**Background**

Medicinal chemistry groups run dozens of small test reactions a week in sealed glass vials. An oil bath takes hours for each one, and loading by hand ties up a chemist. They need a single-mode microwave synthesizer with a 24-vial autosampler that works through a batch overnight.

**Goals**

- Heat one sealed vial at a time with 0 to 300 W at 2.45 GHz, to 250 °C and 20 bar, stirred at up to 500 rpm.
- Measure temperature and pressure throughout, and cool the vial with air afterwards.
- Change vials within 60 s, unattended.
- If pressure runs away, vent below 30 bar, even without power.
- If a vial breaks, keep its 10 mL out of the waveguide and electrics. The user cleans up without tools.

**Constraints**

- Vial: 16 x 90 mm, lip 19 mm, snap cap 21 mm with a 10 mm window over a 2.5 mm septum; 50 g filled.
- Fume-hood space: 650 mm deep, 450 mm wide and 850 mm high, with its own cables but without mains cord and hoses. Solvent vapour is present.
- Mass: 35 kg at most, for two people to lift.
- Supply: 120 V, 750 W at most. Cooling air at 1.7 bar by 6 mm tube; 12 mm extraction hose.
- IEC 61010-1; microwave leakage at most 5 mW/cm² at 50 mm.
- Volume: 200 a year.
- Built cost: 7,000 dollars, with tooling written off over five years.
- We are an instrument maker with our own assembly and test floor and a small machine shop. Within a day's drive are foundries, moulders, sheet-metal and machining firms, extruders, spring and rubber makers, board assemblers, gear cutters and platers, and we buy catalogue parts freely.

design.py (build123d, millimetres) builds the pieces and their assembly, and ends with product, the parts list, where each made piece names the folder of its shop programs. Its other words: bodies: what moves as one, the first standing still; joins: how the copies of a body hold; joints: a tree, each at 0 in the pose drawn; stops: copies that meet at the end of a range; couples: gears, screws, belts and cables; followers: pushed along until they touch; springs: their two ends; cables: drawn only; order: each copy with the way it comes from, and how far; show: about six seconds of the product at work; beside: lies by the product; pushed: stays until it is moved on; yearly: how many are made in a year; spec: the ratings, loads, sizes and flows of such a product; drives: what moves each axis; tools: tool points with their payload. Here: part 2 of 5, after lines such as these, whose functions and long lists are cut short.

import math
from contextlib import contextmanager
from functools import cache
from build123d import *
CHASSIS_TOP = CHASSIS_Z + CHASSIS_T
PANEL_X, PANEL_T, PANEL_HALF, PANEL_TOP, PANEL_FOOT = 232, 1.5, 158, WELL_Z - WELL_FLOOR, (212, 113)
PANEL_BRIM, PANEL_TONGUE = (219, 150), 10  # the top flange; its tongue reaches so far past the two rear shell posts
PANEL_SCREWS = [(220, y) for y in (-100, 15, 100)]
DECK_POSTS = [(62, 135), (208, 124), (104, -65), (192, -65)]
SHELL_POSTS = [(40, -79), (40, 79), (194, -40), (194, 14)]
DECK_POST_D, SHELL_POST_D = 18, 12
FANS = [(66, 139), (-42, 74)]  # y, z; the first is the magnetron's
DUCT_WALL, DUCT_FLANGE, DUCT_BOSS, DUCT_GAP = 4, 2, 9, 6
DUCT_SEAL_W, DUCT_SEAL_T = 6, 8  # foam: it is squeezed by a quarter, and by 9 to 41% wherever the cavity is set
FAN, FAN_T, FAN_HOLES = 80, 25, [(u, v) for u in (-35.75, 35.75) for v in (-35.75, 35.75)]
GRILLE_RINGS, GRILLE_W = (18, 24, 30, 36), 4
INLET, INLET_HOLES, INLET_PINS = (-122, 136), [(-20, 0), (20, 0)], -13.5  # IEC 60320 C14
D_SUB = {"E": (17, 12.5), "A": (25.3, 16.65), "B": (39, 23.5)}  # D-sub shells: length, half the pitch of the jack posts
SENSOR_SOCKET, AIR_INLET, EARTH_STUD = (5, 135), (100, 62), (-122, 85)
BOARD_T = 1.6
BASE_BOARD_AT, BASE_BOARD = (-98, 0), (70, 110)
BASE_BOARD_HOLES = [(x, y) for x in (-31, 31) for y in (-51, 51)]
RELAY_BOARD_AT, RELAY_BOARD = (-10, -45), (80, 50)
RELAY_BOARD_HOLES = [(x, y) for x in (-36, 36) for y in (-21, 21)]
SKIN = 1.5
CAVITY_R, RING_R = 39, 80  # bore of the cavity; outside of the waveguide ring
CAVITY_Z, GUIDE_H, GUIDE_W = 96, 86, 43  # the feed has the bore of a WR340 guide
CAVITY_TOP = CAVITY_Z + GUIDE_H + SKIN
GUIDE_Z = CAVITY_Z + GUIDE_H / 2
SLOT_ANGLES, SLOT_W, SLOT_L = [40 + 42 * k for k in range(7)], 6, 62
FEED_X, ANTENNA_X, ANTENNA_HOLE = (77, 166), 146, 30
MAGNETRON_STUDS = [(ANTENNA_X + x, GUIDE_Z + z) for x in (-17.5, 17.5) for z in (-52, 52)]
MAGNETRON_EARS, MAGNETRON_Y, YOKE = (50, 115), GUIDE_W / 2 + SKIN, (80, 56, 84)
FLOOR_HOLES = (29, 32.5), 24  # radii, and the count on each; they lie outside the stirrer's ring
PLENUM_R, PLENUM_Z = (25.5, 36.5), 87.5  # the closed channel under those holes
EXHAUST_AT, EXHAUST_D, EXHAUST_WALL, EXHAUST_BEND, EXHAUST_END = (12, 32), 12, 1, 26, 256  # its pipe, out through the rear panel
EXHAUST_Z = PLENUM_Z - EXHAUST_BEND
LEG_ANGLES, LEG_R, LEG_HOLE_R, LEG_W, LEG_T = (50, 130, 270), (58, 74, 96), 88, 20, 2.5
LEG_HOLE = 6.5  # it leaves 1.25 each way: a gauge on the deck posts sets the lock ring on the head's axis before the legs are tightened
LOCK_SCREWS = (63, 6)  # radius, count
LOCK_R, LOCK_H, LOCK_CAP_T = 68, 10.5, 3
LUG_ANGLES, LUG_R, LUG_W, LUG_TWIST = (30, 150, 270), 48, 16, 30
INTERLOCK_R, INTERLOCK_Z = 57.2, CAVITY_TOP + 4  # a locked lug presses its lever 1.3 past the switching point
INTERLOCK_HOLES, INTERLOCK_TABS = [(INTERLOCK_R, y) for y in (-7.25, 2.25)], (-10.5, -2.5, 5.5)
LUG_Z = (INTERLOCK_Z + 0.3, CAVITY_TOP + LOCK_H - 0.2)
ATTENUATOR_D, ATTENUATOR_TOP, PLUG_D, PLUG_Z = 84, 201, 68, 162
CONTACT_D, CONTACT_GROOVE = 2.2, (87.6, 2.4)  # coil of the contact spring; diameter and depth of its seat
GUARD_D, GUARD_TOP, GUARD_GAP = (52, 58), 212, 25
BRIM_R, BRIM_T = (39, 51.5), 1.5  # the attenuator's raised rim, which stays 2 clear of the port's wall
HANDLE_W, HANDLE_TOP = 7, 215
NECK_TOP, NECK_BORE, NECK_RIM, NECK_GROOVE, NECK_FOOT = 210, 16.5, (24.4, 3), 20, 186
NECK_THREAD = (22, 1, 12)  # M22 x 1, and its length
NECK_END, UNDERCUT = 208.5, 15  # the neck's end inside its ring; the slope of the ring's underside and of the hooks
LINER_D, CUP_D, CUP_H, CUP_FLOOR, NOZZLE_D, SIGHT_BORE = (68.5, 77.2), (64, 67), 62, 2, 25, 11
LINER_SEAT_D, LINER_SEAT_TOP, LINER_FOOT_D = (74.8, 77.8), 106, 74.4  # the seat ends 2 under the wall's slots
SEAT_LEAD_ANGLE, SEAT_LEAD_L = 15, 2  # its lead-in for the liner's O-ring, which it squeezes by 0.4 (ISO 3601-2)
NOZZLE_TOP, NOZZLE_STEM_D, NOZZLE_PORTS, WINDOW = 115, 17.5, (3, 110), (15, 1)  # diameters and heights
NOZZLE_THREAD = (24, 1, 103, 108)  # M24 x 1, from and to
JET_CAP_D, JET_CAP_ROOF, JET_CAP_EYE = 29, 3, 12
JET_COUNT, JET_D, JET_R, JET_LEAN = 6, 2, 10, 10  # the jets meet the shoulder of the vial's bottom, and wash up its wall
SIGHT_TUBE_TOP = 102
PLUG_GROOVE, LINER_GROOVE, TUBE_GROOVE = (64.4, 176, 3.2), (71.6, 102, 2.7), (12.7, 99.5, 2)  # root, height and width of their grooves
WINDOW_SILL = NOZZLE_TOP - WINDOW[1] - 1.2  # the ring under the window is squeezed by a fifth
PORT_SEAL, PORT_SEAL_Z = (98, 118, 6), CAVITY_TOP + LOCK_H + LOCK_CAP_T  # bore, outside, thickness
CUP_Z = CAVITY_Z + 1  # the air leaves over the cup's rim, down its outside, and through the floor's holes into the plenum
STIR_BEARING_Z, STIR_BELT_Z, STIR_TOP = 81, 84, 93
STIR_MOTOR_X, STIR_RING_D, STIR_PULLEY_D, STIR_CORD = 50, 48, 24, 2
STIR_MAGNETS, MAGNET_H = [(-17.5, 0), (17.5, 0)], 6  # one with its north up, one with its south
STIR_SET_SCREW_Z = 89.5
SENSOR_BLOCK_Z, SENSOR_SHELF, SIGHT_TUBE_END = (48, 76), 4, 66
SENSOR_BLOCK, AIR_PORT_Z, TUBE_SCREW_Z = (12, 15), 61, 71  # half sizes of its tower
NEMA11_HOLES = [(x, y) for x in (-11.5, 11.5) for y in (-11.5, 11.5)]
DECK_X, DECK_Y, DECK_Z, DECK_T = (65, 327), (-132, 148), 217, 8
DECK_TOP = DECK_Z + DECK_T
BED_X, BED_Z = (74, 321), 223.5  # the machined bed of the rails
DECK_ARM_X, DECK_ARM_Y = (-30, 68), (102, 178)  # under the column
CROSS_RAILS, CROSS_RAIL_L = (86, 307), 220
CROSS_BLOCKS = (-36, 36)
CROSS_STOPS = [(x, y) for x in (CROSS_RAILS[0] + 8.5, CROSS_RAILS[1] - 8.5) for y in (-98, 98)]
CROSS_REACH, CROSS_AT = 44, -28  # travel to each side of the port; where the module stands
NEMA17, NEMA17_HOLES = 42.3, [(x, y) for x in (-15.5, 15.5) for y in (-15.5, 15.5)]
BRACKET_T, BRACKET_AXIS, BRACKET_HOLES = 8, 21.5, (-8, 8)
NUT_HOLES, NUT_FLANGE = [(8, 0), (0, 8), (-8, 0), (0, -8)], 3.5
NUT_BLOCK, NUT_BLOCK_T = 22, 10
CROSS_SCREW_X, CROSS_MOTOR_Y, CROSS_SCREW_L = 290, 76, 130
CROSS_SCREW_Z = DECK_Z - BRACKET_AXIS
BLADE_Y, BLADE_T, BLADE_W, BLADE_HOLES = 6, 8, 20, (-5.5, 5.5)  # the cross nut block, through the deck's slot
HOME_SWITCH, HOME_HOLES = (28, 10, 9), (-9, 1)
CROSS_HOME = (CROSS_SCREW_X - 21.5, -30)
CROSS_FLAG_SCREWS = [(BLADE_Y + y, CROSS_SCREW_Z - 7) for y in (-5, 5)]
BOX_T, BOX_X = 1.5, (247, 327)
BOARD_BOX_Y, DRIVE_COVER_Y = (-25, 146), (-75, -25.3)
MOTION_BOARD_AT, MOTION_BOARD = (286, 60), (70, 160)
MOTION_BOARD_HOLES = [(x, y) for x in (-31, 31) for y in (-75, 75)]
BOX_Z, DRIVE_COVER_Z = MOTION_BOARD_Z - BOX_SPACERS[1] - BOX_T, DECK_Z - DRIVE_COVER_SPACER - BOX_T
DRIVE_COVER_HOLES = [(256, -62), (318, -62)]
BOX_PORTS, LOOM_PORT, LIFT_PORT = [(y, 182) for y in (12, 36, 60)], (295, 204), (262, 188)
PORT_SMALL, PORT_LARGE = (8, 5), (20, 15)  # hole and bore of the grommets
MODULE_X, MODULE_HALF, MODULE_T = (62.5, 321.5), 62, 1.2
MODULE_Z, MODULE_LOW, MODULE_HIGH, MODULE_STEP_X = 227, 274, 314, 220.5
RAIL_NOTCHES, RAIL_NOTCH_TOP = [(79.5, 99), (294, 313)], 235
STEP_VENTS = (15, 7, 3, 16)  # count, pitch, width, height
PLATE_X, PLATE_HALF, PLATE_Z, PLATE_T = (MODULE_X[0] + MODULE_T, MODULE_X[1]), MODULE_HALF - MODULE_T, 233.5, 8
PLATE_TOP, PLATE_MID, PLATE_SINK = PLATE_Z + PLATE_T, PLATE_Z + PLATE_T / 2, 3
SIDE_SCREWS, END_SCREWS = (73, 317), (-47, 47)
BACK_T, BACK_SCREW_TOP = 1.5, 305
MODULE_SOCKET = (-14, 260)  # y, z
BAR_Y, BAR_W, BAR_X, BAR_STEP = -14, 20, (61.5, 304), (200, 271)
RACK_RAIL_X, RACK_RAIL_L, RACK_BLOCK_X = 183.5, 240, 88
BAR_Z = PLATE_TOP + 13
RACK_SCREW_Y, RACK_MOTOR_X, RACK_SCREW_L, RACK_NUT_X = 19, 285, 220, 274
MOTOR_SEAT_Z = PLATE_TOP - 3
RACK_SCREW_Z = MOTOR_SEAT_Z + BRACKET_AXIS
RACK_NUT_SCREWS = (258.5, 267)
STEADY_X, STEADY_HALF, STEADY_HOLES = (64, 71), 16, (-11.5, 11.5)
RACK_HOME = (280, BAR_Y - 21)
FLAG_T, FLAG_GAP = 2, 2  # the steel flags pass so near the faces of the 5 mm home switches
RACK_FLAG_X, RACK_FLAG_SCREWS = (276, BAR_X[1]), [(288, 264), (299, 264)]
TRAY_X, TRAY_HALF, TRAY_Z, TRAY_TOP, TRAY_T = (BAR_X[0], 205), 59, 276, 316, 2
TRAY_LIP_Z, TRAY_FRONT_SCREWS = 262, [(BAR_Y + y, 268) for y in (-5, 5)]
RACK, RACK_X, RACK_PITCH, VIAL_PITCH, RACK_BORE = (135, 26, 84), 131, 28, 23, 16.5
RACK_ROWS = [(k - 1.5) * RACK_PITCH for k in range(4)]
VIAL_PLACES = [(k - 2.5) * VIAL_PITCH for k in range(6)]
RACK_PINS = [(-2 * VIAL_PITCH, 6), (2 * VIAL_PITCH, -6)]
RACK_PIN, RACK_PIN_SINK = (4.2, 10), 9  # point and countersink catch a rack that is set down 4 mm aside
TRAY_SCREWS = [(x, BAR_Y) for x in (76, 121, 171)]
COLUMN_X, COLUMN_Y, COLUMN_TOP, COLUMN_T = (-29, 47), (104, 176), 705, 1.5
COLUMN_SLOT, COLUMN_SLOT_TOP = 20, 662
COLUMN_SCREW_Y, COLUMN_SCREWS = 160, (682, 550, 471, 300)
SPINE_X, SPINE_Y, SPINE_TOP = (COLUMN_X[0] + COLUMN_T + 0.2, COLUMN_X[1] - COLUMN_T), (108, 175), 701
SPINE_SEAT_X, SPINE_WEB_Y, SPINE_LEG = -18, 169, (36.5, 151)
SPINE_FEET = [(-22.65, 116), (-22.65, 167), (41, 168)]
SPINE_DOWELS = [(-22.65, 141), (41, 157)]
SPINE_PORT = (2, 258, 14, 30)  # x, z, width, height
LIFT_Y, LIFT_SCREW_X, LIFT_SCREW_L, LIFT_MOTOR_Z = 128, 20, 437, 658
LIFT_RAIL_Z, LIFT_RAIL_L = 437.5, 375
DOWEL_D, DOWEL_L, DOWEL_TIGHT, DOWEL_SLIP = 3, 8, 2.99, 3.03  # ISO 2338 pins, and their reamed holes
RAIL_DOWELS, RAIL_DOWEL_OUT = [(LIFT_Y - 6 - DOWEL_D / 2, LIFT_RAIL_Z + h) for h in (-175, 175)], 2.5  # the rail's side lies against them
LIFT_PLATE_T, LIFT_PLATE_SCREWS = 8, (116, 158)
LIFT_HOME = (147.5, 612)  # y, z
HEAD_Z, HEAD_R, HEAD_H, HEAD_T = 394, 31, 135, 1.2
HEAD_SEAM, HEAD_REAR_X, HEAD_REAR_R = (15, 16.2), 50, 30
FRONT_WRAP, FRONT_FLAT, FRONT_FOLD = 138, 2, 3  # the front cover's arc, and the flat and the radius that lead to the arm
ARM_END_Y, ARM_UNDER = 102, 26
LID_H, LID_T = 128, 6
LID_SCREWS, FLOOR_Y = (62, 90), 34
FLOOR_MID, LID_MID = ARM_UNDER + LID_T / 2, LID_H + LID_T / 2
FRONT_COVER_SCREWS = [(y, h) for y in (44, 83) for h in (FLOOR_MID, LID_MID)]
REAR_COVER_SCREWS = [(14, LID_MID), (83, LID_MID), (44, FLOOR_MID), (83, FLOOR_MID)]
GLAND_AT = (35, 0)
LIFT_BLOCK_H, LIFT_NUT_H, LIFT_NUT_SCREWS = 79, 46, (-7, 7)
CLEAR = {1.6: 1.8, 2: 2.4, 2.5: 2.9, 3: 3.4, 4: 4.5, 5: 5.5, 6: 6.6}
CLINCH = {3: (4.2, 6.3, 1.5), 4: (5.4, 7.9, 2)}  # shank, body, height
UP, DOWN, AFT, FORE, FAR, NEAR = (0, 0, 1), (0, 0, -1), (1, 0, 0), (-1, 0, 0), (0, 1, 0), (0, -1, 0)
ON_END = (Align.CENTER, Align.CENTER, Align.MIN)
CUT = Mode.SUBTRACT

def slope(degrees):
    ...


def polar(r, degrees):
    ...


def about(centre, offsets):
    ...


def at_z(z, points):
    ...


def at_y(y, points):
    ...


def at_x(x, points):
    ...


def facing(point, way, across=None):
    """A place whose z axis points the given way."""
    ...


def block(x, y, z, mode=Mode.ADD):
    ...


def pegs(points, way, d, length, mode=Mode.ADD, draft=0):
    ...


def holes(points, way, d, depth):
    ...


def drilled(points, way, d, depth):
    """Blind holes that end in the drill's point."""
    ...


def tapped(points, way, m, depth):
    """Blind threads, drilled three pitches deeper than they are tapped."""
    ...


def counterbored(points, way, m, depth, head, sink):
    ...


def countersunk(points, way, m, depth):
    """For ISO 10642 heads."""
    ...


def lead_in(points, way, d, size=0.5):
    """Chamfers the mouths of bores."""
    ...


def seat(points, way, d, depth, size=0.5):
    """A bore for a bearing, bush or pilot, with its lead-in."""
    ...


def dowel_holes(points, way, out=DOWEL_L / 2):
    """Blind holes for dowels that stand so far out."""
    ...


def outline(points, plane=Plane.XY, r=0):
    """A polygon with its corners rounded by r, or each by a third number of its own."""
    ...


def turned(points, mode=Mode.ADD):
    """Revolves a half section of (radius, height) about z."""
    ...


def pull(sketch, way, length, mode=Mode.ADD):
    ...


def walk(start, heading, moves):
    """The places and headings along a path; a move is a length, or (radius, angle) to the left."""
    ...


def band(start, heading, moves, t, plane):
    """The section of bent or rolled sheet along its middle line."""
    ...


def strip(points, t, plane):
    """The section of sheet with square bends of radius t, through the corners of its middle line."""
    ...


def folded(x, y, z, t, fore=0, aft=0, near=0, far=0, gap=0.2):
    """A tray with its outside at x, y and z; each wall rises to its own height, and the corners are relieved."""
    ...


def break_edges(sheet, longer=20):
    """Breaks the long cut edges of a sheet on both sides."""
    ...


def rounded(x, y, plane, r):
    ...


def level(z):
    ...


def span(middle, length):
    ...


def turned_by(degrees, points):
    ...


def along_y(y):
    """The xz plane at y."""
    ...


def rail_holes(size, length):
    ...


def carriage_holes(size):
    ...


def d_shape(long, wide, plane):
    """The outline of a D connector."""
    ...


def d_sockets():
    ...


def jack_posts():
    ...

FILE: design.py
def make_rear_panel(deburred=True):
    face = Plane.YZ.offset(PANEL_X)
    middle, under, (brim, half), ((post_x, near), (_, far)) = PANEL_X + PANEL_T / 2, PANEL_TOP - PANEL_T, PANEL_BRIM, SHELL_POSTS[2:]
    tip, near, far, flare = post_x - PANEL_TONGUE, near - PANEL_TONGUE, far + PANEL_TONGUE, brim - post_x - PANEL_TONGUE
    with BuildPart() as panel:
        pull(strip([(middle, under - 10), (middle, CHASSIS_TOP + PANEL_T / 2), (PANEL_FOOT[0], CHASSIS_TOP + PANEL_T / 2)], PANEL_T, along_y(-PANEL_FOOT[1])), FAR, 2 * PANEL_FOOT[1])
        pull(rounded((-PANEL_HALF, PANEL_HALF), (CHASSIS_TOP + 2 * PANEL_T, PANEL_TOP - 2 * PANEL_T), face, 3), AFT, PANEL_T)
        pull(strip([(middle, under - 10), (middle, under + PANEL_T / 2), (brim, under + PANEL_T / 2)], PANEL_T, along_y(-half)), FAR, 2 * half)
        corners = [(brim, near - flare), (brim, far + flare), (brim - flare, far, 5), (tip, far, 5), (tip, near, 5), (brim - flare, near, 5)]
        pull(outline(corners, level(under)), UP, PANEL_T)
        holes(at_z(under, SHELL_POSTS[2:]), UP, CLEAR[4] + 0.6, PANEL_T)
        with BuildSketch(face) as cuts:
            with Locations(*FANS):
                for r in GRILLE_RINGS:
                    spoke = math.degrees((GRILLE_W + 3) / 2 / r)
                    with PolarLocations(0, 4, 45):
                        SlotArc(Edge.make_circle(r, start_angle=spoke, end_angle=90 - spoke), GRILLE_W)
            with Locations(INLET):
                RectangleRounded(27.5, 47.5, 1)
            for place, shell in d_sockets():
                with Locations(place):
                    add(d_shape(D_SUB[shell][0] + 2.6, 11, Plane.XY))
        pull(cuts.sketch, AFT, PANEL_T, CUT)
        fan_screws = [p for fan in FANS for p in about(fan, FAN_HOLES)]
        for d, points in ((CLEAR[4], fan_screws), (CLEAR[3], about(INLET, INLET_HOLES) + jack_posts()), (12.3, [SENSOR_SOCKET, AIR_INLET]), (4, [EARTH_STUD]), (PORT_LARGE[0], [(EXHAUST_AT[1], EXHAUST_Z)])):
            holes(at_x(PANEL_X, points), AFT, d, PANEL_T)
        holes(at_z(CHASSIS_TOP, PANEL_SCREWS), UP, CLINCH[4][0], PANEL_T)
        if deburred:
            break_edges(panel)
    return panel.part


def duct_mouth(grow):
    """The duct's end, which faces the magnetron's fins; grow widens it all round."""
    long, deep, high = YOKE
    return rounded(span(MAGNETRON_Y + 1.5 + deep / 2, deep - 6 + 2 * grow), span(GUIDE_Z, high - 12 + 2 * grow), Plane.YZ.offset(ANTENNA_X + long / 2 + DUCT_GAP), 3 + grow)


def make_fan_duct():
    """All of the first fan's air, 0.65 m3/min, comes through the magnetron's fins and warms by 18 K at 230 W."""
    fan, (y, z) = Plane.YZ.offset(PANEL_X - FAN_T), FANS[0]
    outside, inside = [[rounded(span(y, FAN - 3 + 2 * t), span(z, FAN - 3 + 2 * t), fan.offset(-DUCT_FLANGE), 36 + t), Pos(DUCT_FLANGE, 0, 0) * duct_mouth(t)] for t in (DUCT_WALL, 0)]
    screws = at_x(PANEL_X - FAN_T, about(FANS[0], FAN_HOLES))
    with BuildPart() as duct:
        loft(outside, ruled=True)
        pull(rounded(span(y, FAN + 7), span(z, FAN + 7), fan, 5), FORE, DUCT_FLANGE)
        pull(duct_mouth(DUCT_SEAL_W), AFT, DUCT_FLANGE)
        pegs(screws, FORE, DUCT_BOSS, DUCT_BOSS)
        loft(inside, ruled=True, mode=CUT)
        for opening, way in zip(inside, (AFT, FORE)):  # straight through both flanges, so that each lip keeps their thickness
            pull(opening, way, DUCT_FLANGE, CUT)
        holes(screws, FORE, 5, DUCT_BOSS)
    return duct.part


def make_duct_seal():
    """Drawn free; it lets the magnetron move with the cavity."""
    with BuildPart() as seal:
        pull(duct_mouth(DUCT_SEAL_W), FORE, DUCT_SEAL_T)
        pull(duct_mouth(0), FORE, DUCT_SEAL_T, CUT)
    return seal.part


def post(d, length, m):
    with BuildPart() as bar:
        Cylinder(d / 2, length, align=ON_END)
        chamfer(bar.edges().filter_by(GeomType.CIRCLE), 0.5)
        tapped([(0, 0, 0)], UP, m, 2.5 * m)
        tapped([(0, 0, length)], DOWN, m, 2.5 * m)
    return bar.part


def make_deck_post():
    return post(DECK_POST_D, DECK_Z - CHASSIS_TOP, 6)


def make_shell_post():
    return post(SHELL_POST_D, PANEL_TOP - PANEL_T - CHASSIS_TOP, 4)


def bare_board(size, screws):
    with BuildPart() as board:
        with BuildSketch():
            RectangleRounded(*size, 2)
        extrude(amount=BOARD_T)
        holes(at_z(0, screws), UP, 3.2, BOARD_T)
    return board.part


def make_power_board():
    return bare_board(BASE_BOARD, BASE_BOARD_HOLES)


def make_relay_board():
    return bare_board(RELAY_BOARD, RELAY_BOARD_HOLES)


def make_control_board():
    return bare_board(BASE_BOARD, BASE_BOARD_HOLES)


def make_motion_board():
    return bare_board(MOTION_BOARD, MOTION_BOARD_HOLES)


# ---------------------------------------------------------------- cavity and waveguide

def make_cavity_wall():
    with BuildPart() as wall:
        turned([(CAVITY_R, CAVITY_Z), (CAVITY_R + SKIN, CAVITY_Z), (CAVITY_R + SKIN, CAVITY_Z + GUIDE_H), (CAVITY_R, CAVITY_Z + GUIDE_H)])
        for angle in SLOT_ANGLES:
            with BuildSketch(Plane((0, 0, GUIDE_Z), UP, (*polar(1, angle), 0))):
                SlotOverall(SLOT_L, SLOT_W)
            extrude(amount=CAVITY_R + 2 * SKIN, mode=CUT)
    return wall.part


def make_liner_seat():
    """The turned bore in which the liner's O-ring seals. It is narrower than the wall, so the ring passes the slots untouched.
    Its ends are alike: the lower lead-in takes the tight laser weld to the floor."""
    bore, outside = [d / 2 for d in LINER_SEAT_D]
    mouth = bore + SEAT_LEAD_L * slope(SEAT_LEAD_ANGLE)
    with BuildPart() as ring:
        turned([(mouth, CAVITY_Z), (outside, CAVITY_Z), (outside, LINER_SEAT_TOP), (mouth, LINER_SEAT_TOP), (bore, LINER_SEAT_TOP - SEAT_LEAD_L), (bore, CAVITY_Z + SEAT_LEAD_L)])
    return ring.part


def ring_mouth():
    """Half the angle over which the ring opens into the feed."""
    return math.degrees(math.asin(GUIDE_W / 2 / (RING_R - SKIN)))


def make_ring_wall():
    mouth = ring_mouth()
    with BuildPart() as wall:
        side = Plane((0, 0, 0), (*polar(1, mouth), 0), (*polar(1, mouth - 90), 0))
        revolve(rounded((RING_R - SKIN, RING_R), (CAVITY_Z, CAVITY_Z + GUIDE_H), side, 0), Axis.Z, 360 - 2 * mouth)
    return wall.part


def guide_plate(z):
    """The floor or the top of the ring and its feed."""
    with BuildSketch(level(z)) as face:
        Circle(RING_R)
        add(rounded((0, FEED_X[1] + SKIN), (-GUIDE_W / 2 - SKIN, GUIDE_W / 2), Plane.XY, 0))
    pull(face.sketch, UP, SKIN)


def make_cavity_floor():
    radii, count = FLOOR_HOLES
    with BuildPart() as floor:
        guide_plate(CAVITY_Z - SKIN)
        holes([(0, 0, CAVITY_Z)], DOWN, 15.1, SKIN)
        holes(at_z(CAVITY_Z, [polar(r, 360 * (k + row / 2) / count) for row, r in enumerate(radii) for k in range(count)]), DOWN, 2.5, SKIN)
    return floor.part


def plenum_plan(z, inset):
    """A ring, blended into a lobe over the exhaust pipe."""
    blend = 3.5 + inset
    with BuildSketch(level(z)) as face:
        Circle(PLENUM_R[1] - inset)
        with Locations(EXHAUST_AT):
            Circle(EXHAUST_D / 2 + SKIN - inset)
        offset(amount=blend)
        offset(amount=-blend)
        Circle(PLENUM_R[0] + inset, mode=CUT)
    return face.sketch


def make_plenum():
    """Welded tight under the floor, it takes the cooling air and the vapour of a burst vial to the exhaust pipe."""
    floor = CAVITY_Z - SKIN
    with BuildPart() as plenum:
        pull(plenum_plan(PLENUM_Z, 0), UP, floor - PLENUM_Z)
        pull(plenum_plan(PLENUM_Z + SKIN, SKIN), UP, floor - PLENUM_Z, CUT)
        holes(at_z(PLENUM_Z, [EXHAUST_AT]), UP, EXHAUST_D - 2 * EXHAUST_WALL, SKIN)
    return plenum.part


def make_exhaust_pipe():
    """A 12 mm hose leads from its end to the fume extraction."""
    start = (EXHAUST_AT[0] + EXHAUST_BEND, EXHAUST_AT[1], EXHAUST_Z)
    with BuildPart() as pipe:
        pegs([start], AFT, EXHAUST_D, EXHAUST_END - start[0])
        holes([start], AFT, EXHAUST_D - 2 * EXHAUST_WALL, EXHAUST_END - start[0])
    return pipe.part


def lock_screws():
    return [polar(LOCK_SCREWS[0], 360 * k / LOCK_SCREWS[1]) for k in range(LOCK_SCREWS[1])]


def make_cavity_top():
    with BuildPart() as top:
        guide_plate(CAVITY_TOP - SKIN)
        holes([(0, 0, CAVITY_TOP)], DOWN, 2 * CAVITY_R, SKIN)
        holes(at_z(CAVITY_TOP, lock_screws()), DOWN, CLINCH[4][0], SKIN)
    return top.part


def make_feed_wall():
    side, end = -(GUIDE_W + SKIN) / 2, FEED_X[1] + SKIN / 2
    with BuildPart() as wall:
        pull(strip([(FEED_X[0], side), (end, side), (end, GUIDE_W / 2)], SKIN, level(CAVITY_Z)), UP, GUIDE_H)
    return wall.part


def make_launch_plate():
    face = along_y(GUIDE_W / 2)
    with BuildPart() as plate:
        pull(rounded((FEED_X[0], ANTENNA_X), (CAVITY_Z - SKIN, CAVITY_TOP), face, 0), FAR, SKIN)
        pull(rounded(span(ANTENNA_X, MAGNETRON_EARS[0]), span(GUIDE_Z, MAGNETRON_EARS[1]), face, 4), FAR, SKIN)
        holes([(ANTENNA_X, GUIDE_W / 2, GUIDE_Z)], FAR, ANTENNA_HOLE, SKIN)
        holes(at_y(GUIDE_W / 2, MAGNETRON_STUDS), FAR, 4, SKIN)
    return plate.part


def make_reflector():
    with BuildPart() as plate:
        block((CAVITY_R + SKIN, RING_R - SKIN - 0.1), span(0, SKIN), (CAVITY_Z, CAVITY_Z + GUIDE_H))
    return plate.part


def make_cavity_leg():
    top, foot = CAVITY_Z - SKIN - LEG_T / 2, CHASSIS_TOP + LEG_T / 2
    with BuildPart() as leg:
        pull(strip([(LEG_R[0], top), (LEG_R[1], top), (LEG_R[1], foot), (LEG_R[2], foot)], LEG_T, along_y(-LEG_W / 2)), FAR, LEG_W)
        holes([(LEG_HOLE_R, 0, CHASSIS_TOP)], UP, LEG_HOLE, LEG_T)
    return leg.part


def clip_groove(z):
    """The groove of a 15 mm circlip under z, on the way up a shaft."""
    return [(7.49, z - 1.1), (7.15, z - 1.1), (7.15, z), (7.5, z)]


def ring_groove(r, groove):
    """An O-ring's groove in an outside of radius r, on the way up."""
    root, z, wide = groove
    return [(r, z - wide / 2), (root / 2, z - wide / 2), (root / 2, z + wide / 2), (r, z + wide / 2)]


def make_sight_tube():
    """The cup's nozzle plugs on to its top, where an O-ring keeps the air in and the cup down."""
    collar, floor, bore = STIR_BEARING_Z + 5, CAVITY_Z - SKIN, SIGHT_BORE / 2
    with BuildPart() as tube:
        turned([(bore, SIGHT_TUBE_END), (7, SIGHT_TUBE_END), (7.49, SIGHT_TUBE_END + 0.5), *clip_groove(STIR_BEARING_Z), (7.5, collar), (8.75, collar), (8.75, floor), (7.5, floor),
                *ring_groove(7.5, TUBE_GROOVE), (7.5, SIGHT_TUBE_TOP - 0.5), (7, SIGHT_TUBE_TOP), (bore, SIGHT_TUBE_TOP)])
    return tube.part


def lug_room(play, start, end):
    """The attenuator's body and the room that its lugs sweep between two angles from their locked place."""
    with BuildSketch() as face:
        for angle in LUG_ANGLES:
            Polygon(*turned_by(angle + start, [(30, -LUG_W / 2), (70, -LUG_W / 2)]), *turned_by(angle + end, [(70, LUG_W / 2), (30, LUG_W / 2)]), align=None)
        Circle(LUG_R + play, mode=Mode.INTERSECT)
        Circle(ATTENUATOR_D / 2 + play)
        for radius, corner in ((LUG_R, 2.2), (ATTENUATOR_D / 2, 3.2)):
            with_a_side = [v for edge in face.edges().filter_by(GeomType.LINE) for v in edge.vertices()]
            fillet([v for v in with_a_side if abs(math.hypot(v.X, v.Y) - radius - play) < 0.01], corner)
    return face.sketch


def interlock_screws():
    return [p for angle in LUG_ANGLES for p in turned_by(angle, INTERLOCK_HOLES)]


def make_lock_ring():
    with BuildPart() as ring:
        pegs([(0, 0, CAVITY_TOP)], UP, 2 * LOCK_R, LOCK_H)
        holes([(0, 0, CAVITY_TOP)], UP, ATTENUATOR_D + 0.4, LOCK_H)
        holes([(0, 0, CAVITY_TOP)], UP, *CONTACT_GROOVE)
        pull(Pos(0, 0, INTERLOCK_Z) * lug_room(0.2, -LUG_TWIST - 0.1, 0.1), UP, LOCK_H, CUT)
        with PolarLocations(0, len(LUG_ANGLES), LUG_ANGLES[0]):
            block((CAVITY_R - 4, LOCK_R + 1), (-12.7, 7.7), (INTERLOCK_Z, ATTENUATOR_TOP), CUT)
        holes(at_z(CAVITY_TOP, lock_screws()), UP, CLEAR[4], LOCK_H)
        holes(at_z(CAVITY_TOP, interlock_screws()), UP, 2, LOCK_H)
    return ring.part


def make_lock_cap():
    z = CAVITY_TOP + LOCK_H
    with BuildPart() as cap:
        pegs([(0, 0, z)], UP, 2 * LOCK_R, LOCK_CAP_T)
        pull(lug_room(0.5, -LUG_TWIST - 0.6, 0.6 - LUG_TWIST), UP, ATTENUATOR_TOP, CUT)
        holes(at_z(z, lock_screws()), UP, CLEAR[4], LOCK_CAP_T)
        holes(at_z(z, interlock_screws()), UP, 4.6, LOCK_CAP_T)
    return cap.part


def attenuator_foot():
    """The plug with its O-ring's groove and the seat, on the way up, with their lead-ins for the liner and the contact spring."""
    plug, body = PLUG_D / 2, ATTENUATOR_D / 2
    return [(plug - 1, PLUG_Z), (plug, PLUG_Z + 1), *ring_groove(plug, PLUG_GROOVE), (plug, CAVITY_TOP), (body - 0.6, CAVITY_TOP), (body, CAVITY_TOP + 0.6)]

def make_attenuator():
    """Its thread, its seat and the band under the lugs are masked, and stay bare to conduct."""
    thread, pitch, length = NECK_THREAD
    with BuildPart() as attenuator:
        turned([(NECK_BORE / 2, PLUG_Z), *attenuator_foot(), (ATTENUATOR_D / 2, ATTENUATOR_TOP), (NECK_BORE / 2, ATTENUATOR_TOP)])
        with BuildSketch(level(LUG_Z[0])):
            add(lug_room(0, 0, 0))
            Circle(NECK_BORE / 2, mode=CUT)
        extrude(amount=LUG_Z[1] - LUG_Z[0])
        with BuildSketch(level(ATTENUATOR_TOP)):
            Circle(GUARD_D[1] / 2)
            Circle(GUARD_D[0] / 2, mode=CUT)
            Rectangle(ATTENUATOR_D, GUARD_GAP, mode=CUT)
        extrude(amount=GUARD_TOP - ATTENUATOR_TOP)
        with BuildSketch(level(ATTENUATOR_TOP)):
            Circle(BRIM_R[1])
            Circle(BRIM_R[0], mode=CUT)
        extrude(amount=BRIM_T)
        with BuildSketch(level(ATTENUATOR_TOP)):
            Circle(BRIM_R[1])
            Circle(BRIM_R[0], mode=CUT)
            Rectangle(HANDLE_W, 2 * ATTENUATOR_D, mode=Mode.INTERSECT)
        extrude(amount=HANDLE_TOP - ATTENUATOR_TOP)
        holes([(0, 0, ATTENUATOR_TOP)], DOWN, thread - pitch, ATTENUATOR_TOP - NECK_FOOT)
        holes([(0, 0, ATTENUATOR_TOP)], DOWN, thread, length + pitch)
    return attenuator.part


def make_neck():
    thread, _, length = NECK_THREAD
    bore, pilot, start = NECK_BORE / 2, NECK_GROOVE / 2, ATTENUATOR_TOP - length
    with BuildPart() as neck:
        turned([(bore, NECK_FOOT), (pilot, NECK_FOOT), (pilot, start), (thread / 2, start + 0.8), (thread / 2, ATTENUATOR_TOP), (pilot, ATTENUATOR_TOP), (pilot, NECK_END), (bore, NECK_END)])
    return neck.part


def under_the_ring(r):
    """The height of the neck ring's dished underside at a radius."""
    return NECK_TOP - NECK_RIM[1] + (NECK_RIM[0] / 2 - r) * slope(UNDERCUT)


def make_neck_ring():
    """The vial's glass lip stands on it and the claws hook into its dished underside, so the clamp's force passes by its weld. No lathe tool reaches that dish on the neck itself."""
    bore, rim, seat = NECK_BORE / 2, NECK_RIM[0] / 2, NECK_GROOVE / 2 + 0.02
    with BuildPart() as ring:
        turned([(bore, NECK_END), (seat, NECK_END), (seat, under_the_ring(seat)), (rim - 0.2, under_the_ring(rim - 0.2)), (rim, under_the_ring(rim - 0.2) + 0.2), (rim, NECK_TOP - 0.8), (rim - 0.8, NECK_TOP),
                (bore + 0.3, NECK_TOP), (bore, NECK_TOP - 0.3)])
    return ring.part


def make_liner():
    """Sealed in its seat at its foot, by an O-ring wiped with PFPE grease, and to the attenuator at its top, it keeps vapour out of the waveguide and the case."""
    (bore, outside), foot, shoulder, top = [d / 2 for d in LINER_D], LINER_FOOT_D / 2, LINER_SEAT_TOP + 1, CAVITY_TOP - 1
    with BuildPart() as liner:
        turned([(bore, CAVITY_Z), (foot, CAVITY_Z), *ring_groove(foot, LINER_GROOVE), (foot, shoulder), (outside, shoulder), (outside, top), (bore + 1, top), (bore, top - 2)])
    return liner.part


def make_spill_cup():
    with BuildPart() as cup:
        pegs([(0, 0, CUP_Z)], UP, CUP_D[1], CUP_H)
        holes([(0, 0, CUP_Z + CUP_FLOOR)], UP, CUP_D[0], CUP_H)
        holes([(0, 0, CUP_Z)], UP, NOZZLE_D, CUP_FLOOR)
    return cup.part


def make_cup_nozzle():
    """The cup stands on its flange, under its barb, and holds 25 mL below the air's ports. The sensor looks up through its stem, which carries the window."""
    floor, fit, barb, stem, bore = CUP_Z + CUP_FLOOR, NOZZLE_D / 2 + 0.04, NOZZLE_D / 2 + 0.31, NOZZLE_STEM_D / 2, SIGHT_BORE / 2
    (thread, _, _, shoulder), (port, port_z), pocket, socket = NOZZLE_THREAD, NOZZLE_PORTS, WINDOW[0] / 2 + 0.05, 7.55
    with BuildPart() as nozzle:
        turned([(socket, CAVITY_Z + 1), (socket + 0.6, CAVITY_Z), (15, CAVITY_Z), (15, CUP_Z), (fit, CUP_Z), (fit, floor), (barb, floor), (barb, floor + 0.5), (thread / 2, floor + 2), (thread / 2, shoulder - 0.7),
                (thread / 2 - 0.7, shoulder), (stem, shoulder), (stem, NOZZLE_TOP), (pocket, NOZZLE_TOP), (pocket, WINDOW_SILL), (bore, WINDOW_SILL), (bore, SIGHT_TUBE_TOP + 0.5), (socket, SIGHT_TUBE_TOP + 0.5)])
        for way in (AFT, FORE, FAR, NEAR):
            holes([(0, 0, port_z)], way, port, NOZZLE_D / 2)
    return nozzle.part


def jets():
    """The mouth of each jet, and the way down its hole."""
    mouth, lean = JET_R - JET_CAP_ROOF * slope(JET_LEAN), polar(1, JET_LEAN)
    return [((*polar(mouth, angle), NOZZLE_TOP + JET_CAP_ROOF), (*polar(lean[1], angle), -lean[0])) for angle in range(0, 360, 360 // JET_COUNT)]


def make_jet_cap():
    """Screwed down on the nozzle's stem, it shuts the window in on its O-ring and turns the air up at the vial."""
    (thread, pitch, start, shoulder), top, eye = NOZZLE_THREAD, NOZZLE_TOP + JET_CAP_ROOF, JET_CAP_EYE / 2
    with BuildPart() as cap:
        turned([((thread - pitch) / 2, start + 0.5), (JET_CAP_D / 2, start + 0.5), (JET_CAP_D / 2, top - 1), (JET_CAP_D / 2 - 1, top), (eye + 1, top), (eye, top - 1), (eye, NOZZLE_TOP), ((thread - pitch) / 2, NOZZLE_TOP)])
        holes([(0, 0, start)], UP, thread, shoulder + 2 * pitch - start)
        for mouth, way in jets():
            with Locations(Plane(mouth, z_dir=way).offset(-1)):
                Cylinder(JET_D / 2, JET_CAP_ROOF + 1.5, align=ON_END, mode=CUT)
    return cap.part


def make_port_seal():
    """Drawn free. It is stuck on the lock cap, outside the lugs' way, and the attenuator's brim and the port's wall each press it by a third, wherever the cavity is set.
    Closed-cell fluorosilicone sponge of 10 kPa."""
    bore, outside, t = PORT_SEAL
    with BuildPart() as seal:
        pegs([(0, 0, PORT_SEAL_Z)], UP, outside, t)
        holes([(0, 0, PORT_SEAL_Z)], UP, bore, t)
    return seal.part


# ---------------------------------------------------------------- stirrer

def belt_groove(pitch_d):
    """A rim with the round belt's groove, on the way up."""
    root, rim = (pitch_d - STIR_CORD) / 2, pitch_d / 2 + 0.5
    return [(rim, STIR_BEARING_Z), (rim, STIR_BELT_Z - 1.25), (root, STIR_BELT_Z - 1.25), (root, STIR_BELT_Z + 1.25), (rim, STIR_BELT_Z + 1.25)]


def make_magnet_ring():
    with BuildPart() as ring:
        rim = belt_groove(STIR_RING_D)
        turned([(12.4, STIR_BEARING_Z), *rim, (rim[0][0], STIR_TOP), (10.75, STIR_TOP), (10.75, STIR_BEARING_Z + 5), (11.995, STIR_BEARING_Z + 5), (11.995, STIR_BEARING_Z + 0.4)])
        holes(at_z(STIR_TOP, STIR_MAGNETS), DOWN, 10.1, MAGNET_H)
    return ring.part


def make_stir_pulley():
    with BuildPart() as pulley:
        rim = belt_groove(STIR_PULLEY_D)
        turned([(2.51, STIR_BEARING_Z), *rim, (rim[0][0], STIR_BELT_Z + 3), (7, STIR_BELT_Z + 3), (7, STIR_TOP - 0.5), (2.51, STIR_TOP - 0.5)])
        holes([(0, 0, STIR_SET_SCREW_Z)], AFT, 3, 8)
    return pulley.part


def make_sensor_block():
    (bottom, top), (long, wide) = SENSOR_BLOCK_Z, SENSOR_BLOCK
    with BuildPart() as holder:
        pull(rounded((-long, STIR_MOTOR_X + wide), (-wide, wide), level(top), 2), DOWN, SENSOR_SHELF)
        pull(rounded((-long, long), (-wide, wide), level(top), 2), DOWN, top - bottom)
        seat([(0, 0, top)], DOWN, 15.02, top - SIGHT_TUBE_END)
        holes([(0, 0, bottom)], UP, SIGHT_BORE, top - bottom)
        holes([(0, 0, bottom)], UP, 12, 9)  # M12 x 1 for the infrared sensor
        holes([(0, 0, AIR_PORT_Z)], FAR, 5, wide)
        holes([(0, 0, TUBE_SCREW_Z)], FORE, 3, long)
        seat([(STIR_MOTOR_X, 0, top - SENSOR_SHELF)], UP, 22.1, SENSOR_SHELF)  # NEMA 11 face
        holes(at_z(top, about((STIR_MOTOR_X, 0), NEMA11_HOLES)), DOWN, CLEAR[2.5], SENSOR_SHELF)
    return holder.part


# ---------------------------------------------------------------- deck and cross slide

def cross_rail_screws():
    return [(x, y) for x in CROSS_RAILS for y in rail_holes(9, CROSS_RAIL_L)]


def cross_bracket_screws():
    return [(CROSS_SCREW_X + x, CROSS_MOTOR_Y - BRACKET_T / 2) for x in BRACKET_HOLES]


def box_spacers():
    return about(MOTION_BOARD_AT, MOTION_BOARD_HOLES)


def make_deck():
    (x0, x1), (y0, y1), (a0, a1), (b0, b1) = DECK_X, DECK_Y, DECK_ARM_X, DECK_ARM_Y
    home = [(CROSS_HOME[0], CROSS_HOME[1] - y) for y in HOME_HOLES]
    with BuildPart() as deck:
        pull(outline([(x0, y0), (x1, y0), (x1, y1), (a1, y1, 8), (a1, b1), (a0, b1), (a0, b0), (x0, b0, 8)], level(DECK_Z), 1), UP, DECK_T)
        block(BED_X, (y0, b1), (BED_Z, DECK_TOP), CUT)
        pull(rounded(span(CROSS_SCREW_X, BLADE_T + 1.5), span(BLADE_Y, 2 * CROSS_REACH + BLADE_W + 6), level(DECK_Z), 3.5), UP, DECK_T, CUT)
        holes(at_z(DECK_Z, cross_rail_screws() + CROSS_STOPS + box_spacers() + DRIVE_COVER_HOLES + home), UP, 3, DECK_T)
        countersunk([(x, y, BED_Z if x > BED_X[0] else DECK_TOP) for x, y in DECK_POSTS], DOWN, 6, DECK_T)
        countersunk(at_z(BED_Z, cross_bracket_screws()), DOWN, 4, DECK_T)
        holes(at_z(DECK_Z, SPINE_FEET), UP, CLEAR[5], DECK_T)
        holes(at_z(DECK_Z, SPINE_DOWELS), UP, DOWEL_SLIP, DECK_T)
        seat([(LIFT_SCREW_X, LIFT_Y, DECK_TOP)], DOWN, 15.99, 5)  # seat of a 688 bearing
        holes([(LIFT_SCREW_X, LIFT_Y, DECK_TOP)], DOWN, 13, DECK_T)
    return deck.part


def make_motor_bracket():
    """About the motor's axis, with the motor's face at z = 0 and its foot toward -y."""
    with BuildPart() as bracket:
        pull(outline([(-21, -BRACKET_AXIS, 0.5), (21, -BRACKET_AXIS, 0.5), (21, 21), (-21, 21)], r=3), UP, BRACKET_T)
        seat([(0, 0, 0)], UP, 22.1, BRACKET_T)  # NEMA 17 face
        holes([(0, 0, 3)], UP, 24, BRACKET_T)
        holes(at_z(0, NEMA17_HOLES), UP, CLEAR[3], BRACKET_T)
        tapped([(x, -BRACKET_AXIS, BRACKET_T / 2) for x in BRACKET_HOLES], FAR, 4, 8)
    return bracket.part


def nut_seat(place, depth, screws=NUT_HOLES):
    """The bore and the threads for a flanged Tr8 nut, which lies on the given place."""
    way = -Plane(place).z_dir
    seat([place.position], tuple(way), 10.3, depth)
    if screws:
        holes([(place * Pos(*p)).position for p in screws], tuple(way), 3, depth)


def cross_nut_place():
    return facing((CROSS_SCREW_X, BLADE_Y + BLADE_W / 2, CROSS_SCREW_Z), FAR)


def make_cross_nut_block():
    (x0, x1), (z0, z1), (b0, b1) = span(CROSS_SCREW_X, NUT_BLOCK), span(CROSS_SCREW_Z, NUT_BLOCK), span(CROSS_SCREW_X, BLADE_T)
    with BuildPart() as holder:
        section = [(x0, z0), (x1, z0), (x1, z1), (b1, z1, 4), (b1, PLATE_Z), (b0, PLATE_Z), (b0, z1, 4), (x0, z1)]
        pull(outline(section, along_y(BLADE_Y - BLADE_W / 2), 0.5), FAR, BLADE_W)
        nut_seat(cross_nut_place(), BLADE_W)
        tapped([(CROSS_SCREW_X, BLADE_Y + y, PLATE_Z) for y in BLADE_HOLES], DOWN, 4, 8)
        tapped(at_x(x0, CROSS_FLAG_SCREWS), AFT, 3, 5)
    return holder.part


def make_cross_flag():
    side, sole = CROSS_SCREW_X - (NUT_BLOCK + FLAG_T) / 2, DECK_Z - HOME_SWITCH[2] - FLAG_GAP - FLAG_T / 2
    with BuildPart() as flag:
        pull(strip([(side, CROSS_SCREW_Z - NUT_BLOCK / 2 - 1), (side, sole), (CROSS_HOME[0] - 7, sole)], FLAG_T, along_y(BLADE_Y - BLADE_W / 2)), FAR, BLADE_W)
        holes(at_x(side + FLAG_T / 2, CROSS_FLAG_SCREWS), FORE, CLEAR[3], FLAG_T)
    return flag.part


def make_board_box():
    """Each port is slotted up to the rim, so that the box goes on and off with all leads plugged in."""
    top, rear, far = DECK_Z - 0.2, BOX_X[1], BOARD_BOX_Y[1]
    with BuildPart() as box:
        folded(BOX_X, BOARD_BOX_Y, BOX_Z, BOX_T, fore=top, aft=top, near=DRIVE_COVER_Z + BOX_T, far=top)
        holes(at_z(BOX_Z, box_spacers()), UP, CLEAR[3], BOX_T)
        holes(at_x(rear, BOX_PORTS), FORE, PORT_SMALL[0], BOX_T)
        for y, z in BOX_PORTS:
            block((rear - BOX_T, rear), span(y, PORT_SMALL[1] + 0.5), (z, top), CUT)
        for (x, z), (hole, bore) in ((LIFT_PORT, PORT_SMALL), (LOOM_PORT, PORT_LARGE)):
            holes([(x, far, z)], NEAR, hole, BOX_T)
            block(span(x, bore + 0.5), (far - BOX_T, far), (z, top), CUT)
    return box.part


def make_drive_cover():
    top = DECK_Z - 0.2
    with BuildPart() as cover:
        folded(BOX_X, DRIVE_COVER_Y, DRIVE_COVER_Z, BOX_T, fore=top, aft=top, near=top)
        holes(at_z(DRIVE_COVER_Z, DRIVE_COVER_HOLES), UP, CLEAR[3], BOX_T)
    return cover.part


# ---------------------------------------------------------------- rack module

def cross_block_screws():
    return [(x + across, y + along) for x in CROSS_RAILS for y in CROSS_BLOCKS for along, across in carriage_holes(9)]


def rack_bracket_screws():
    return [(RACK_MOTOR_X - BRACKET_T / 2, RACK_SCREW_Y + y) for y in BRACKET_HOLES]


def steady_screws():
    return [(sum(STEADY_X) / 2, RACK_SCREW_Y + y) for y in STEADY_HOLES]


def make_cross_plate():
    with BuildPart() as plate:
        pull(rounded(PLATE_X, (-PLATE_HALF, PLATE_HALF), level(PLATE_Z), 1), UP, PLATE_T)
        pull(rounded((RACK_MOTOR_X - BRACKET_T - 1, PLATE_X[1] + 9), span(RACK_SCREW_Y, NEMA17 + 10), level(MOTOR_SEAT_Z), 4.5), UP, PLATE_T, CUT)
        counterbored(at_z(PLATE_TOP, cross_block_screws()), DOWN, 3, PLATE_T, 6.2, 5.5)
        counterbored(at_z(PLATE_Z, about((RACK_BLOCK_X, BAR_Y), carriage_holes(12)) + steady_screws()), UP, 3, PLATE_T, 6.2, PLATE_SINK)
        countersunk([(CROSS_SCREW_X, BLADE_Y + y, MOTOR_SEAT_Z) for y in BLADE_HOLES], DOWN, 4, PLATE_T)
        countersunk(at_z(PLATE_Z, rack_bracket_screws()), UP, 4, PLATE_T)
        holes([(RACK_HOME[0] + x, RACK_HOME[1], PLATE_Z) for x in HOME_HOLES], UP, 3, PLATE_T)
        for side in (-1, 1):
            tapped([(x, side * PLATE_HALF, PLATE_MID) for x in SIDE_SCREWS], (0, -side, 0), 4, 8)
        for x, way in zip(PLATE_X, (AFT, FORE)):
            tapped([(x, y, PLATE_MID) for y in END_SCREWS], way, 3, 6)
    return plate.part


def make_module_cover(deburred=True):
    (front, rear), t, half = MODULE_X, MODULE_T, MODULE_HALF
    top, low, step, flat = MODULE_HIGH - t / 2, MODULE_LOW - t / 2, MODULE_STEP_X + t / 2, MODULE_HALF - 2 * MODULE_T
    count, pitch, wide, high = STEP_VENTS
    with BuildPart() as cover:
        steps = [(front + t / 2, MODULE_Z), (front + t / 2, low), (step, low), (step, top), (rear - t / 2, top), (rear - t / 2, BACK_SCREW_TOP - 7)]
        pull(strip(steps, t, along_y(-flat)), FAR, 2 * flat)
        sides = [(t / 2 - half, MODULE_Z), (t / 2 - half, top), (half - t / 2, top), (half - t / 2, MODULE_Z)]
        pull(strip(sides, t, Plane.YZ.offset(MODULE_STEP_X + 2 * t)), AFT, rear - MODULE_STEP_X - 4 * t)
        side = [(front, MODULE_Z), (rear, MODULE_Z), (rear, MODULE_HIGH - 2 * t), (MODULE_STEP_X, MODULE_HIGH - 2 * t), (MODULE_STEP_X, MODULE_LOW), (front, MODULE_LOW)]
        for y in (-half, half - t):
            pull(outline(side, along_y(y)), FAR, t)
            holes([(x, y, PLATE_MID) for x in SIDE_SCREWS], FAR, CLEAR[4], t)
        for notch in RAIL_NOTCHES:
            pull(rounded(notch, (MODULE_Z - 5, RAIL_NOTCH_TOP), along_y(-half), 1.5), FAR, 2 * half, CUT)
        with BuildSketch(Plane.YZ.offset(MODULE_STEP_X)):
            with Locations((0, MODULE_LOW + 4 + high / 2)):
                with GridLocations(pitch, 1, count, 1):
                    SlotOverall(high, wide, rotation=90)
        extrude(amount=t, mode=CUT)
        block((front, BAR_STEP[0] + 2), span(BAR_Y, BAR_W + 2), (MODULE_Z, MODULE_LOW), CUT)
        holes([(front, y, PLATE_MID) for y in END_SCREWS], AFT, CLEAR[3], t)
        holes([(rear, y, BACK_SCREW_TOP) for y in END_SCREWS], FORE, 4.2, t)
        if deburred:
            break_edges(cover)
    return cover.part


def back_screws():
    return [(y, z) for y in END_SCREWS for z in (PLATE_MID, BACK_SCREW_TOP)]


def make_back_plate():
    with BuildPart() as plate:
        pull(rounded((-MODULE_HALF, MODULE_HALF), (MODULE_Z, MODULE_HIGH), Plane.YZ.offset(MODULE_X[1]), 1.5), AFT, BACK_T)
        holes(at_x(MODULE_X[1], back_screws()), AFT, CLEAR[3], BACK_T)
        holes(at_x(MODULE_X[1], [MODULE_SOCKET]), AFT, 12.3, BACK_T)
    return plate.part


def rack_nut_screws():
    return [(RACK_NUT_X - NUT_BLOCK_T / 2, z) for z in RACK_NUT_SCREWS]


def make_slide_bar():
    (x0, x1), (step, low) = BAR_X, BAR_STEP
    with BuildPart() as bar:
        pull(outline([(x0, BAR_Z), (x1, BAR_Z), (x1, low), (step, low), (step, TRAY_Z), (x0, TRAY_Z)], along_y(BAR_Y - BAR_W / 2)), FAR, BAR_W)
        tapped([(RACK_RAIL_X + x, BAR_Y, BAR_Z) for x in rail_holes(12, RACK_RAIL_L)], UP, 3, 6)
        tapped(at_z(TRAY_Z, TRAY_SCREWS), DOWN, 3, 7)
        tapped(at_x(x0, TRAY_FRONT_SCREWS), AFT, 3, 7)
        holes(at_y(BAR_Y - BAR_W / 2, rack_nut_screws()), FAR, CLEAR[3], BAR_W)
        tapped(at_y(BAR_Y - BAR_W / 2, RACK_FLAG_SCREWS), FAR, 3, 7)
    return bar.part


def make_rack_flag():
    side, sole = BAR_Y - (BAR_W + FLAG_T) / 2, PLATE_TOP + HOME_SWITCH[2] + FLAG_GAP + FLAG_T / 2
    with BuildPart() as flag:
        pull(strip([(side, BAR_STEP[1] - 1), (side, sole), (RACK_HOME[1] - 7, sole)], FLAG_T, Plane.YZ.offset(RACK_FLAG_X[0])), AFT, RACK_FLAG_X[1] - RACK_FLAG_X[0])
        holes(at_y(BAR_Y - BAR_W / 2, RACK_FLAG_SCREWS), NEAR, CLEAR[3], FLAG_T)
    return flag.part


def rack_nut_place():
    return facing((RACK_NUT_X, RACK_SCREW_Y, RACK_SCREW_Z), AFT)


def make_rack_nut_block():
    (y0, y1), (z0, z1), bar = span(RACK_SCREW_Y, NUT_BLOCK), span(RACK_SCREW_Z, NUT_BLOCK), BAR_Y + BAR_W / 2
    with BuildPart() as holder:
        section = [(bar, BAR_Z), (y0, BAR_Z, 4), (y0, z0), (y1, z0), (y1, z1), (bar, z1)]
        pull(outline(section, Plane.YZ.offset(RACK_NUT_X), 0.5), FORE, NUT_BLOCK_T)
        nut_seat(rack_nut_place(), NUT_BLOCK_T)
        tapped(at_y(bar, rack_nut_screws()), FAR, 3, 7)
    return holder.part


def make_screw_steady():
    axis = [(STEADY_X[1], RACK_SCREW_Y, RACK_SCREW_Z)]
    with BuildPart() as steady:
        pull(rounded(span(RACK_SCREW_Y, 2 * STEADY_HALF), (PLATE_TOP, RACK_SCREW_Z + 11), Plane.YZ.offset(STEADY_X[1]), 1), FORE, STEADY_X[1] - STEADY_X[0])
        seat(axis, FORE, 15.99, 5)  # seat of a 688 bearing
        holes(axis, FORE, 13, 10)
        tapped(at_z(PLATE_TOP, steady_screws()), UP, 3, 7)
    return steady.part


def rack_pins():
    return [p for y in RACK_ROWS for p in about((RACK_X, y), RACK_PINS)]


def make_tray():
    with BuildPart() as tray:
        folded(TRAY_X, (-TRAY_HALF, TRAY_HALF), TRAY_Z, TRAY_T, aft=TRAY_TOP, near=TRAY_TOP, far=TRAY_TOP)
        holes(at_z(TRAY_Z, rack_pins()), UP, RACK_PIN[0], TRAY_T)
        countersunk(at_z(TRAY_Z + TRAY_T, TRAY_SCREWS), DOWN, 3, TRAY_T)
    return tray.part


def make_tray_front():
    with BuildPart() as plate:
        pull(rounded((-TRAY_HALF, TRAY_HALF), (TRAY_LIP_Z, TRAY_TOP), Plane.YZ.offset(TRAY_X[0]), 2), FORE, TRAY_T)
        holes(at_x(TRAY_X[0], TRAY_FRONT_SCREWS), FORE, CLEAR[3], TRAY_T)
    return plate.part


def make_rack():
    with BuildPart() as rack:
        with BuildSketch():
            RectangleRounded(*RACK[:2], 2)
        extrude(amount=RACK[2])
        with Locations(*[(x, 0, RACK[2]) for x in VIAL_PLACES]):
            CounterSinkHole(RACK_BORE / 2, RACK_BORE / 2 + 0.75, counter_sink_angle=90)
        drilled(at_z(0, RACK_PINS), UP, RACK_PIN[0] + 0.3, RACK_PIN[1] - TRAY_T)
        lead_in(at_z(0, RACK_PINS), UP, RACK_PIN[0] + 0.3, (RACK_PIN_SINK - RACK_PIN[0] - 0.3) / 2)
    return rack.part


# ---------------------------------------------------------------- column

def spine_section():
    (x0, x1), (y0, y1), (leg_x, leg_y) = SPINE_X, SPINE_Y, SPINE_LEG
    return [(x0, y0), (SPINE_SEAT_X, y0), (SPINE_SEAT_X, SPINE_WEB_Y), (leg_x, SPINE_WEB_Y), (leg_x, leg_y), (x1, leg_y), (x1, y1), (x0, y1)]


def lift_plate_screws():
    return [(y, LIFT_MOTOR_Z - LIFT_PLATE_T / 2) for y in LIFT_PLATE_SCREWS]


def make_spine():
    x, z, wide, high = SPINE_PORT
    threads = [(LIFT_Y, LIFT_RAIL_Z + h) for h in rail_holes(12, LIFT_RAIL_L)] + [(LIFT_HOME[0], LIFT_HOME[1] + h) for h in HOME_HOLES]
    with BuildPart() as spine:
        pull(outline(spine_section(), level(DECK_TOP)), UP, SPINE_TOP - DECK_TOP)
        holes(at_x(SPINE_SEAT_X, threads), FORE, 3, 10)
        countersunk(at_x(SPINE_X[0], lift_plate_screws()), AFT, 4, 10)
        holes([(SPINE_X[1], COLUMN_SCREW_Y, h) for h in COLUMN_SCREWS], FORE, 4, 10)
        tapped(at_z(DECK_TOP, SPINE_FEET), UP, 5, 14)
        dowel_holes(at_z(DECK_TOP, SPINE_DOWELS), UP)
        dowel_holes(at_x(SPINE_SEAT_X, RAIL_DOWELS), FORE, RAIL_DOWEL_OUT)
        with BuildSketch(along_y(SPINE_Y[1])):
            with Locations((x, z)):
                SlotOverall(high, wide, rotation=90)
        extrude(amount=SPINE_Y[1] - SPINE_WEB_Y, mode=CUT)
    return spine.part


def make_lift_motor_plate():
    bottom = LIFT_MOTOR_Z - LIFT_PLATE_T
    with BuildPart() as plate:
        corners = [(SPINE_SEAT_X, LIFT_Y - 21), (LIFT_SCREW_X + 21, LIFT_Y - 21), (LIFT_SCREW_X + 21, LIFT_Y + 21), (SPINE_SEAT_X + 16, LIFT_Y + 21, 6), (SPINE_SEAT_X + 16, SPINE_WEB_Y - 4), (SPINE_SEAT_X, SPINE_WEB_Y - 4)]
        pull(outline(corners, level(bottom), 1), UP, LIFT_PLATE_T)
        seat([(LIFT_SCREW_X, LIFT_Y, LIFT_MOTOR_Z)], DOWN, 22.1, LIFT_PLATE_T)  # NEMA 17 face
        counterbored(at_z(bottom, about((LIFT_SCREW_X, LIFT_Y), NEMA17_HOLES)), UP, 3, LIFT_PLATE_T, 6.2, 3.5)
        tapped(at_x(SPINE_SEAT_X, lift_plate_screws()), AFT, 4, 8)
    return plate.part


def make_column_cover(deburred=True):
    with BuildPart() as channel:  # lying on its face, with its length along y
        folded(COLUMN_X, (-COLUMN_TOP, -DECK_TOP), COLUMN_Y[0], COLUMN_T, fore=COLUMN_Y[1], aft=COLUMN_Y[1], near=COLUMN_Y[1], gap=0.5)
    with BuildPart() as cover:
        add(Rot(-90, 0, 0) * channel.part)
        block(span(0, COLUMN_SLOT), span(COLUMN_Y[0], 4 * COLUMN_T), (DECK_TOP, COLUMN_SLOT_TOP), CUT)
        holes([(COLUMN_X[1], COLUMN_SCREW_Y, z) for z in COLUMN_SCREWS], FORE, CLEAR[4], COLUMN_T)
        if deburred:
            break_edges(cover)
    return cover.part


# ---------------------------------------------------------------- head

def cover_paths():
    """Start, heading and moves of the covers' middle lines: along the arm, and round the mouth."""
    front, rear, near = HEAD_R - HEAD_T / 2, HEAD_REAR_R - HEAD_T / 2, HEAD_T / 2 - HEAD_R
    nose = (HEAD_SEAM[0], near), 180, [HEAD_SEAM[0], (front, -FRONT_WRAP), FRONT_FLAT]
    back = (HEAD_SEAM[1], near), 0, [HEAD_REAR_X - HEAD_REAR_R - HEAD_SEAM[1], (rear, 90)]

    def onward(path, *moves):
        return *path[:2], path[2] + list(moves)

    def end(path):
        return walk(*path)[-1][0]

    fold, wrap = onward(nose, (FRONT_FOLD + HEAD_T / 2, FRONT_WRAP - 90)), onward(nose, (front, FRONT_WRAP - 180))
    return {"front arm": onward(fold, ARM_END_Y - end(fold).Y), "front mouth": onward(wrap, HEAD_SEAM[0] - end(wrap).X), "front": nose,
            "rear arm": onward(back, ARM_END_Y - end(back).Y), "rear mouth": onward(back, end(wrap).Y - end(back).Y - rear, (rear, 90), back[2][0]), "rear": back}


def arm_sides():
    """The insides of the covers along the arm."""
    return walk(*cover_paths()["front arm"])[-1][0].X + HEAD_T / 2, HEAD_REAR_X - HEAD_T

def head_cover(name, screws, x, way):
    paths = cover_paths()
    with BuildPart() as cover:
        for path, bottom, top in ((name, 0, HEAD_H), (name + " mouth", 0, ARM_UNDER - 1.5), (name + " arm", ARM_UNDER, HEAD_H)):
            pull(band(*paths[path], HEAD_T, level(bottom)), UP, top - bottom)
        holes(at_x(x, screws), way, CLEAR[3], HEAD_T)
    return cover.part


def make_front_cover():
    return head_cover("front", FRONT_COVER_SCREWS, arm_sides()[0], FORE)


def make_rear_cover():
    return head_cover("rear", REAR_COVER_SCREWS, arm_sides()[1], AFT)


def cover_threads(h):
    for screws, x, way in zip((FRONT_COVER_SCREWS, REAR_COVER_SCREWS), arm_sides(), (AFT, FORE)):
        tapped(at_x(x, [p for p in screws if p[1] == h]), way, 3, 6)


def make_head_lid():
    (front, rear), nose, tail = arm_sides(), HEAD_R - HEAD_T - 0.2, HEAD_REAR_R - HEAD_T
    with BuildPart() as lid:
        with BuildSketch(level(LID_H)) as face:
            Circle(nose)
            add(outline([(0, -nose), (rear, -nose, tail), (rear, ARM_END_Y), (front, ARM_END_Y), (front, 0)]))
            fillet(face.vertices().sort_by_distance((front, 24, 0))[0], 6)
        extrude(amount=LID_T)
        holes([(*GLAND_AT, LID_H)], UP, 16, LID_T)  # M16 x 1.5
        countersunk([(0, y, LID_H + LID_T) for y in LID_SCREWS], DOWN, 4, LID_T)
        cover_threads(LID_MID)
    return lid.part


def make_arm_floor():
    with BuildPart() as floor:
        pull(rounded(arm_sides(), (FLOOR_Y, ARM_END_Y), level(ARM_UNDER), 1), UP, LID_T)
        countersunk([(0, y, ARM_UNDER) for y in LID_SCREWS], UP, 4, LID_T)
        cover_threads(FLOOR_MID)
    return floor.part


def lift_block_screws():
    return [(LIFT_Y + across, LIFT_BLOCK_H + along) for along, across in carriage_holes(12)]
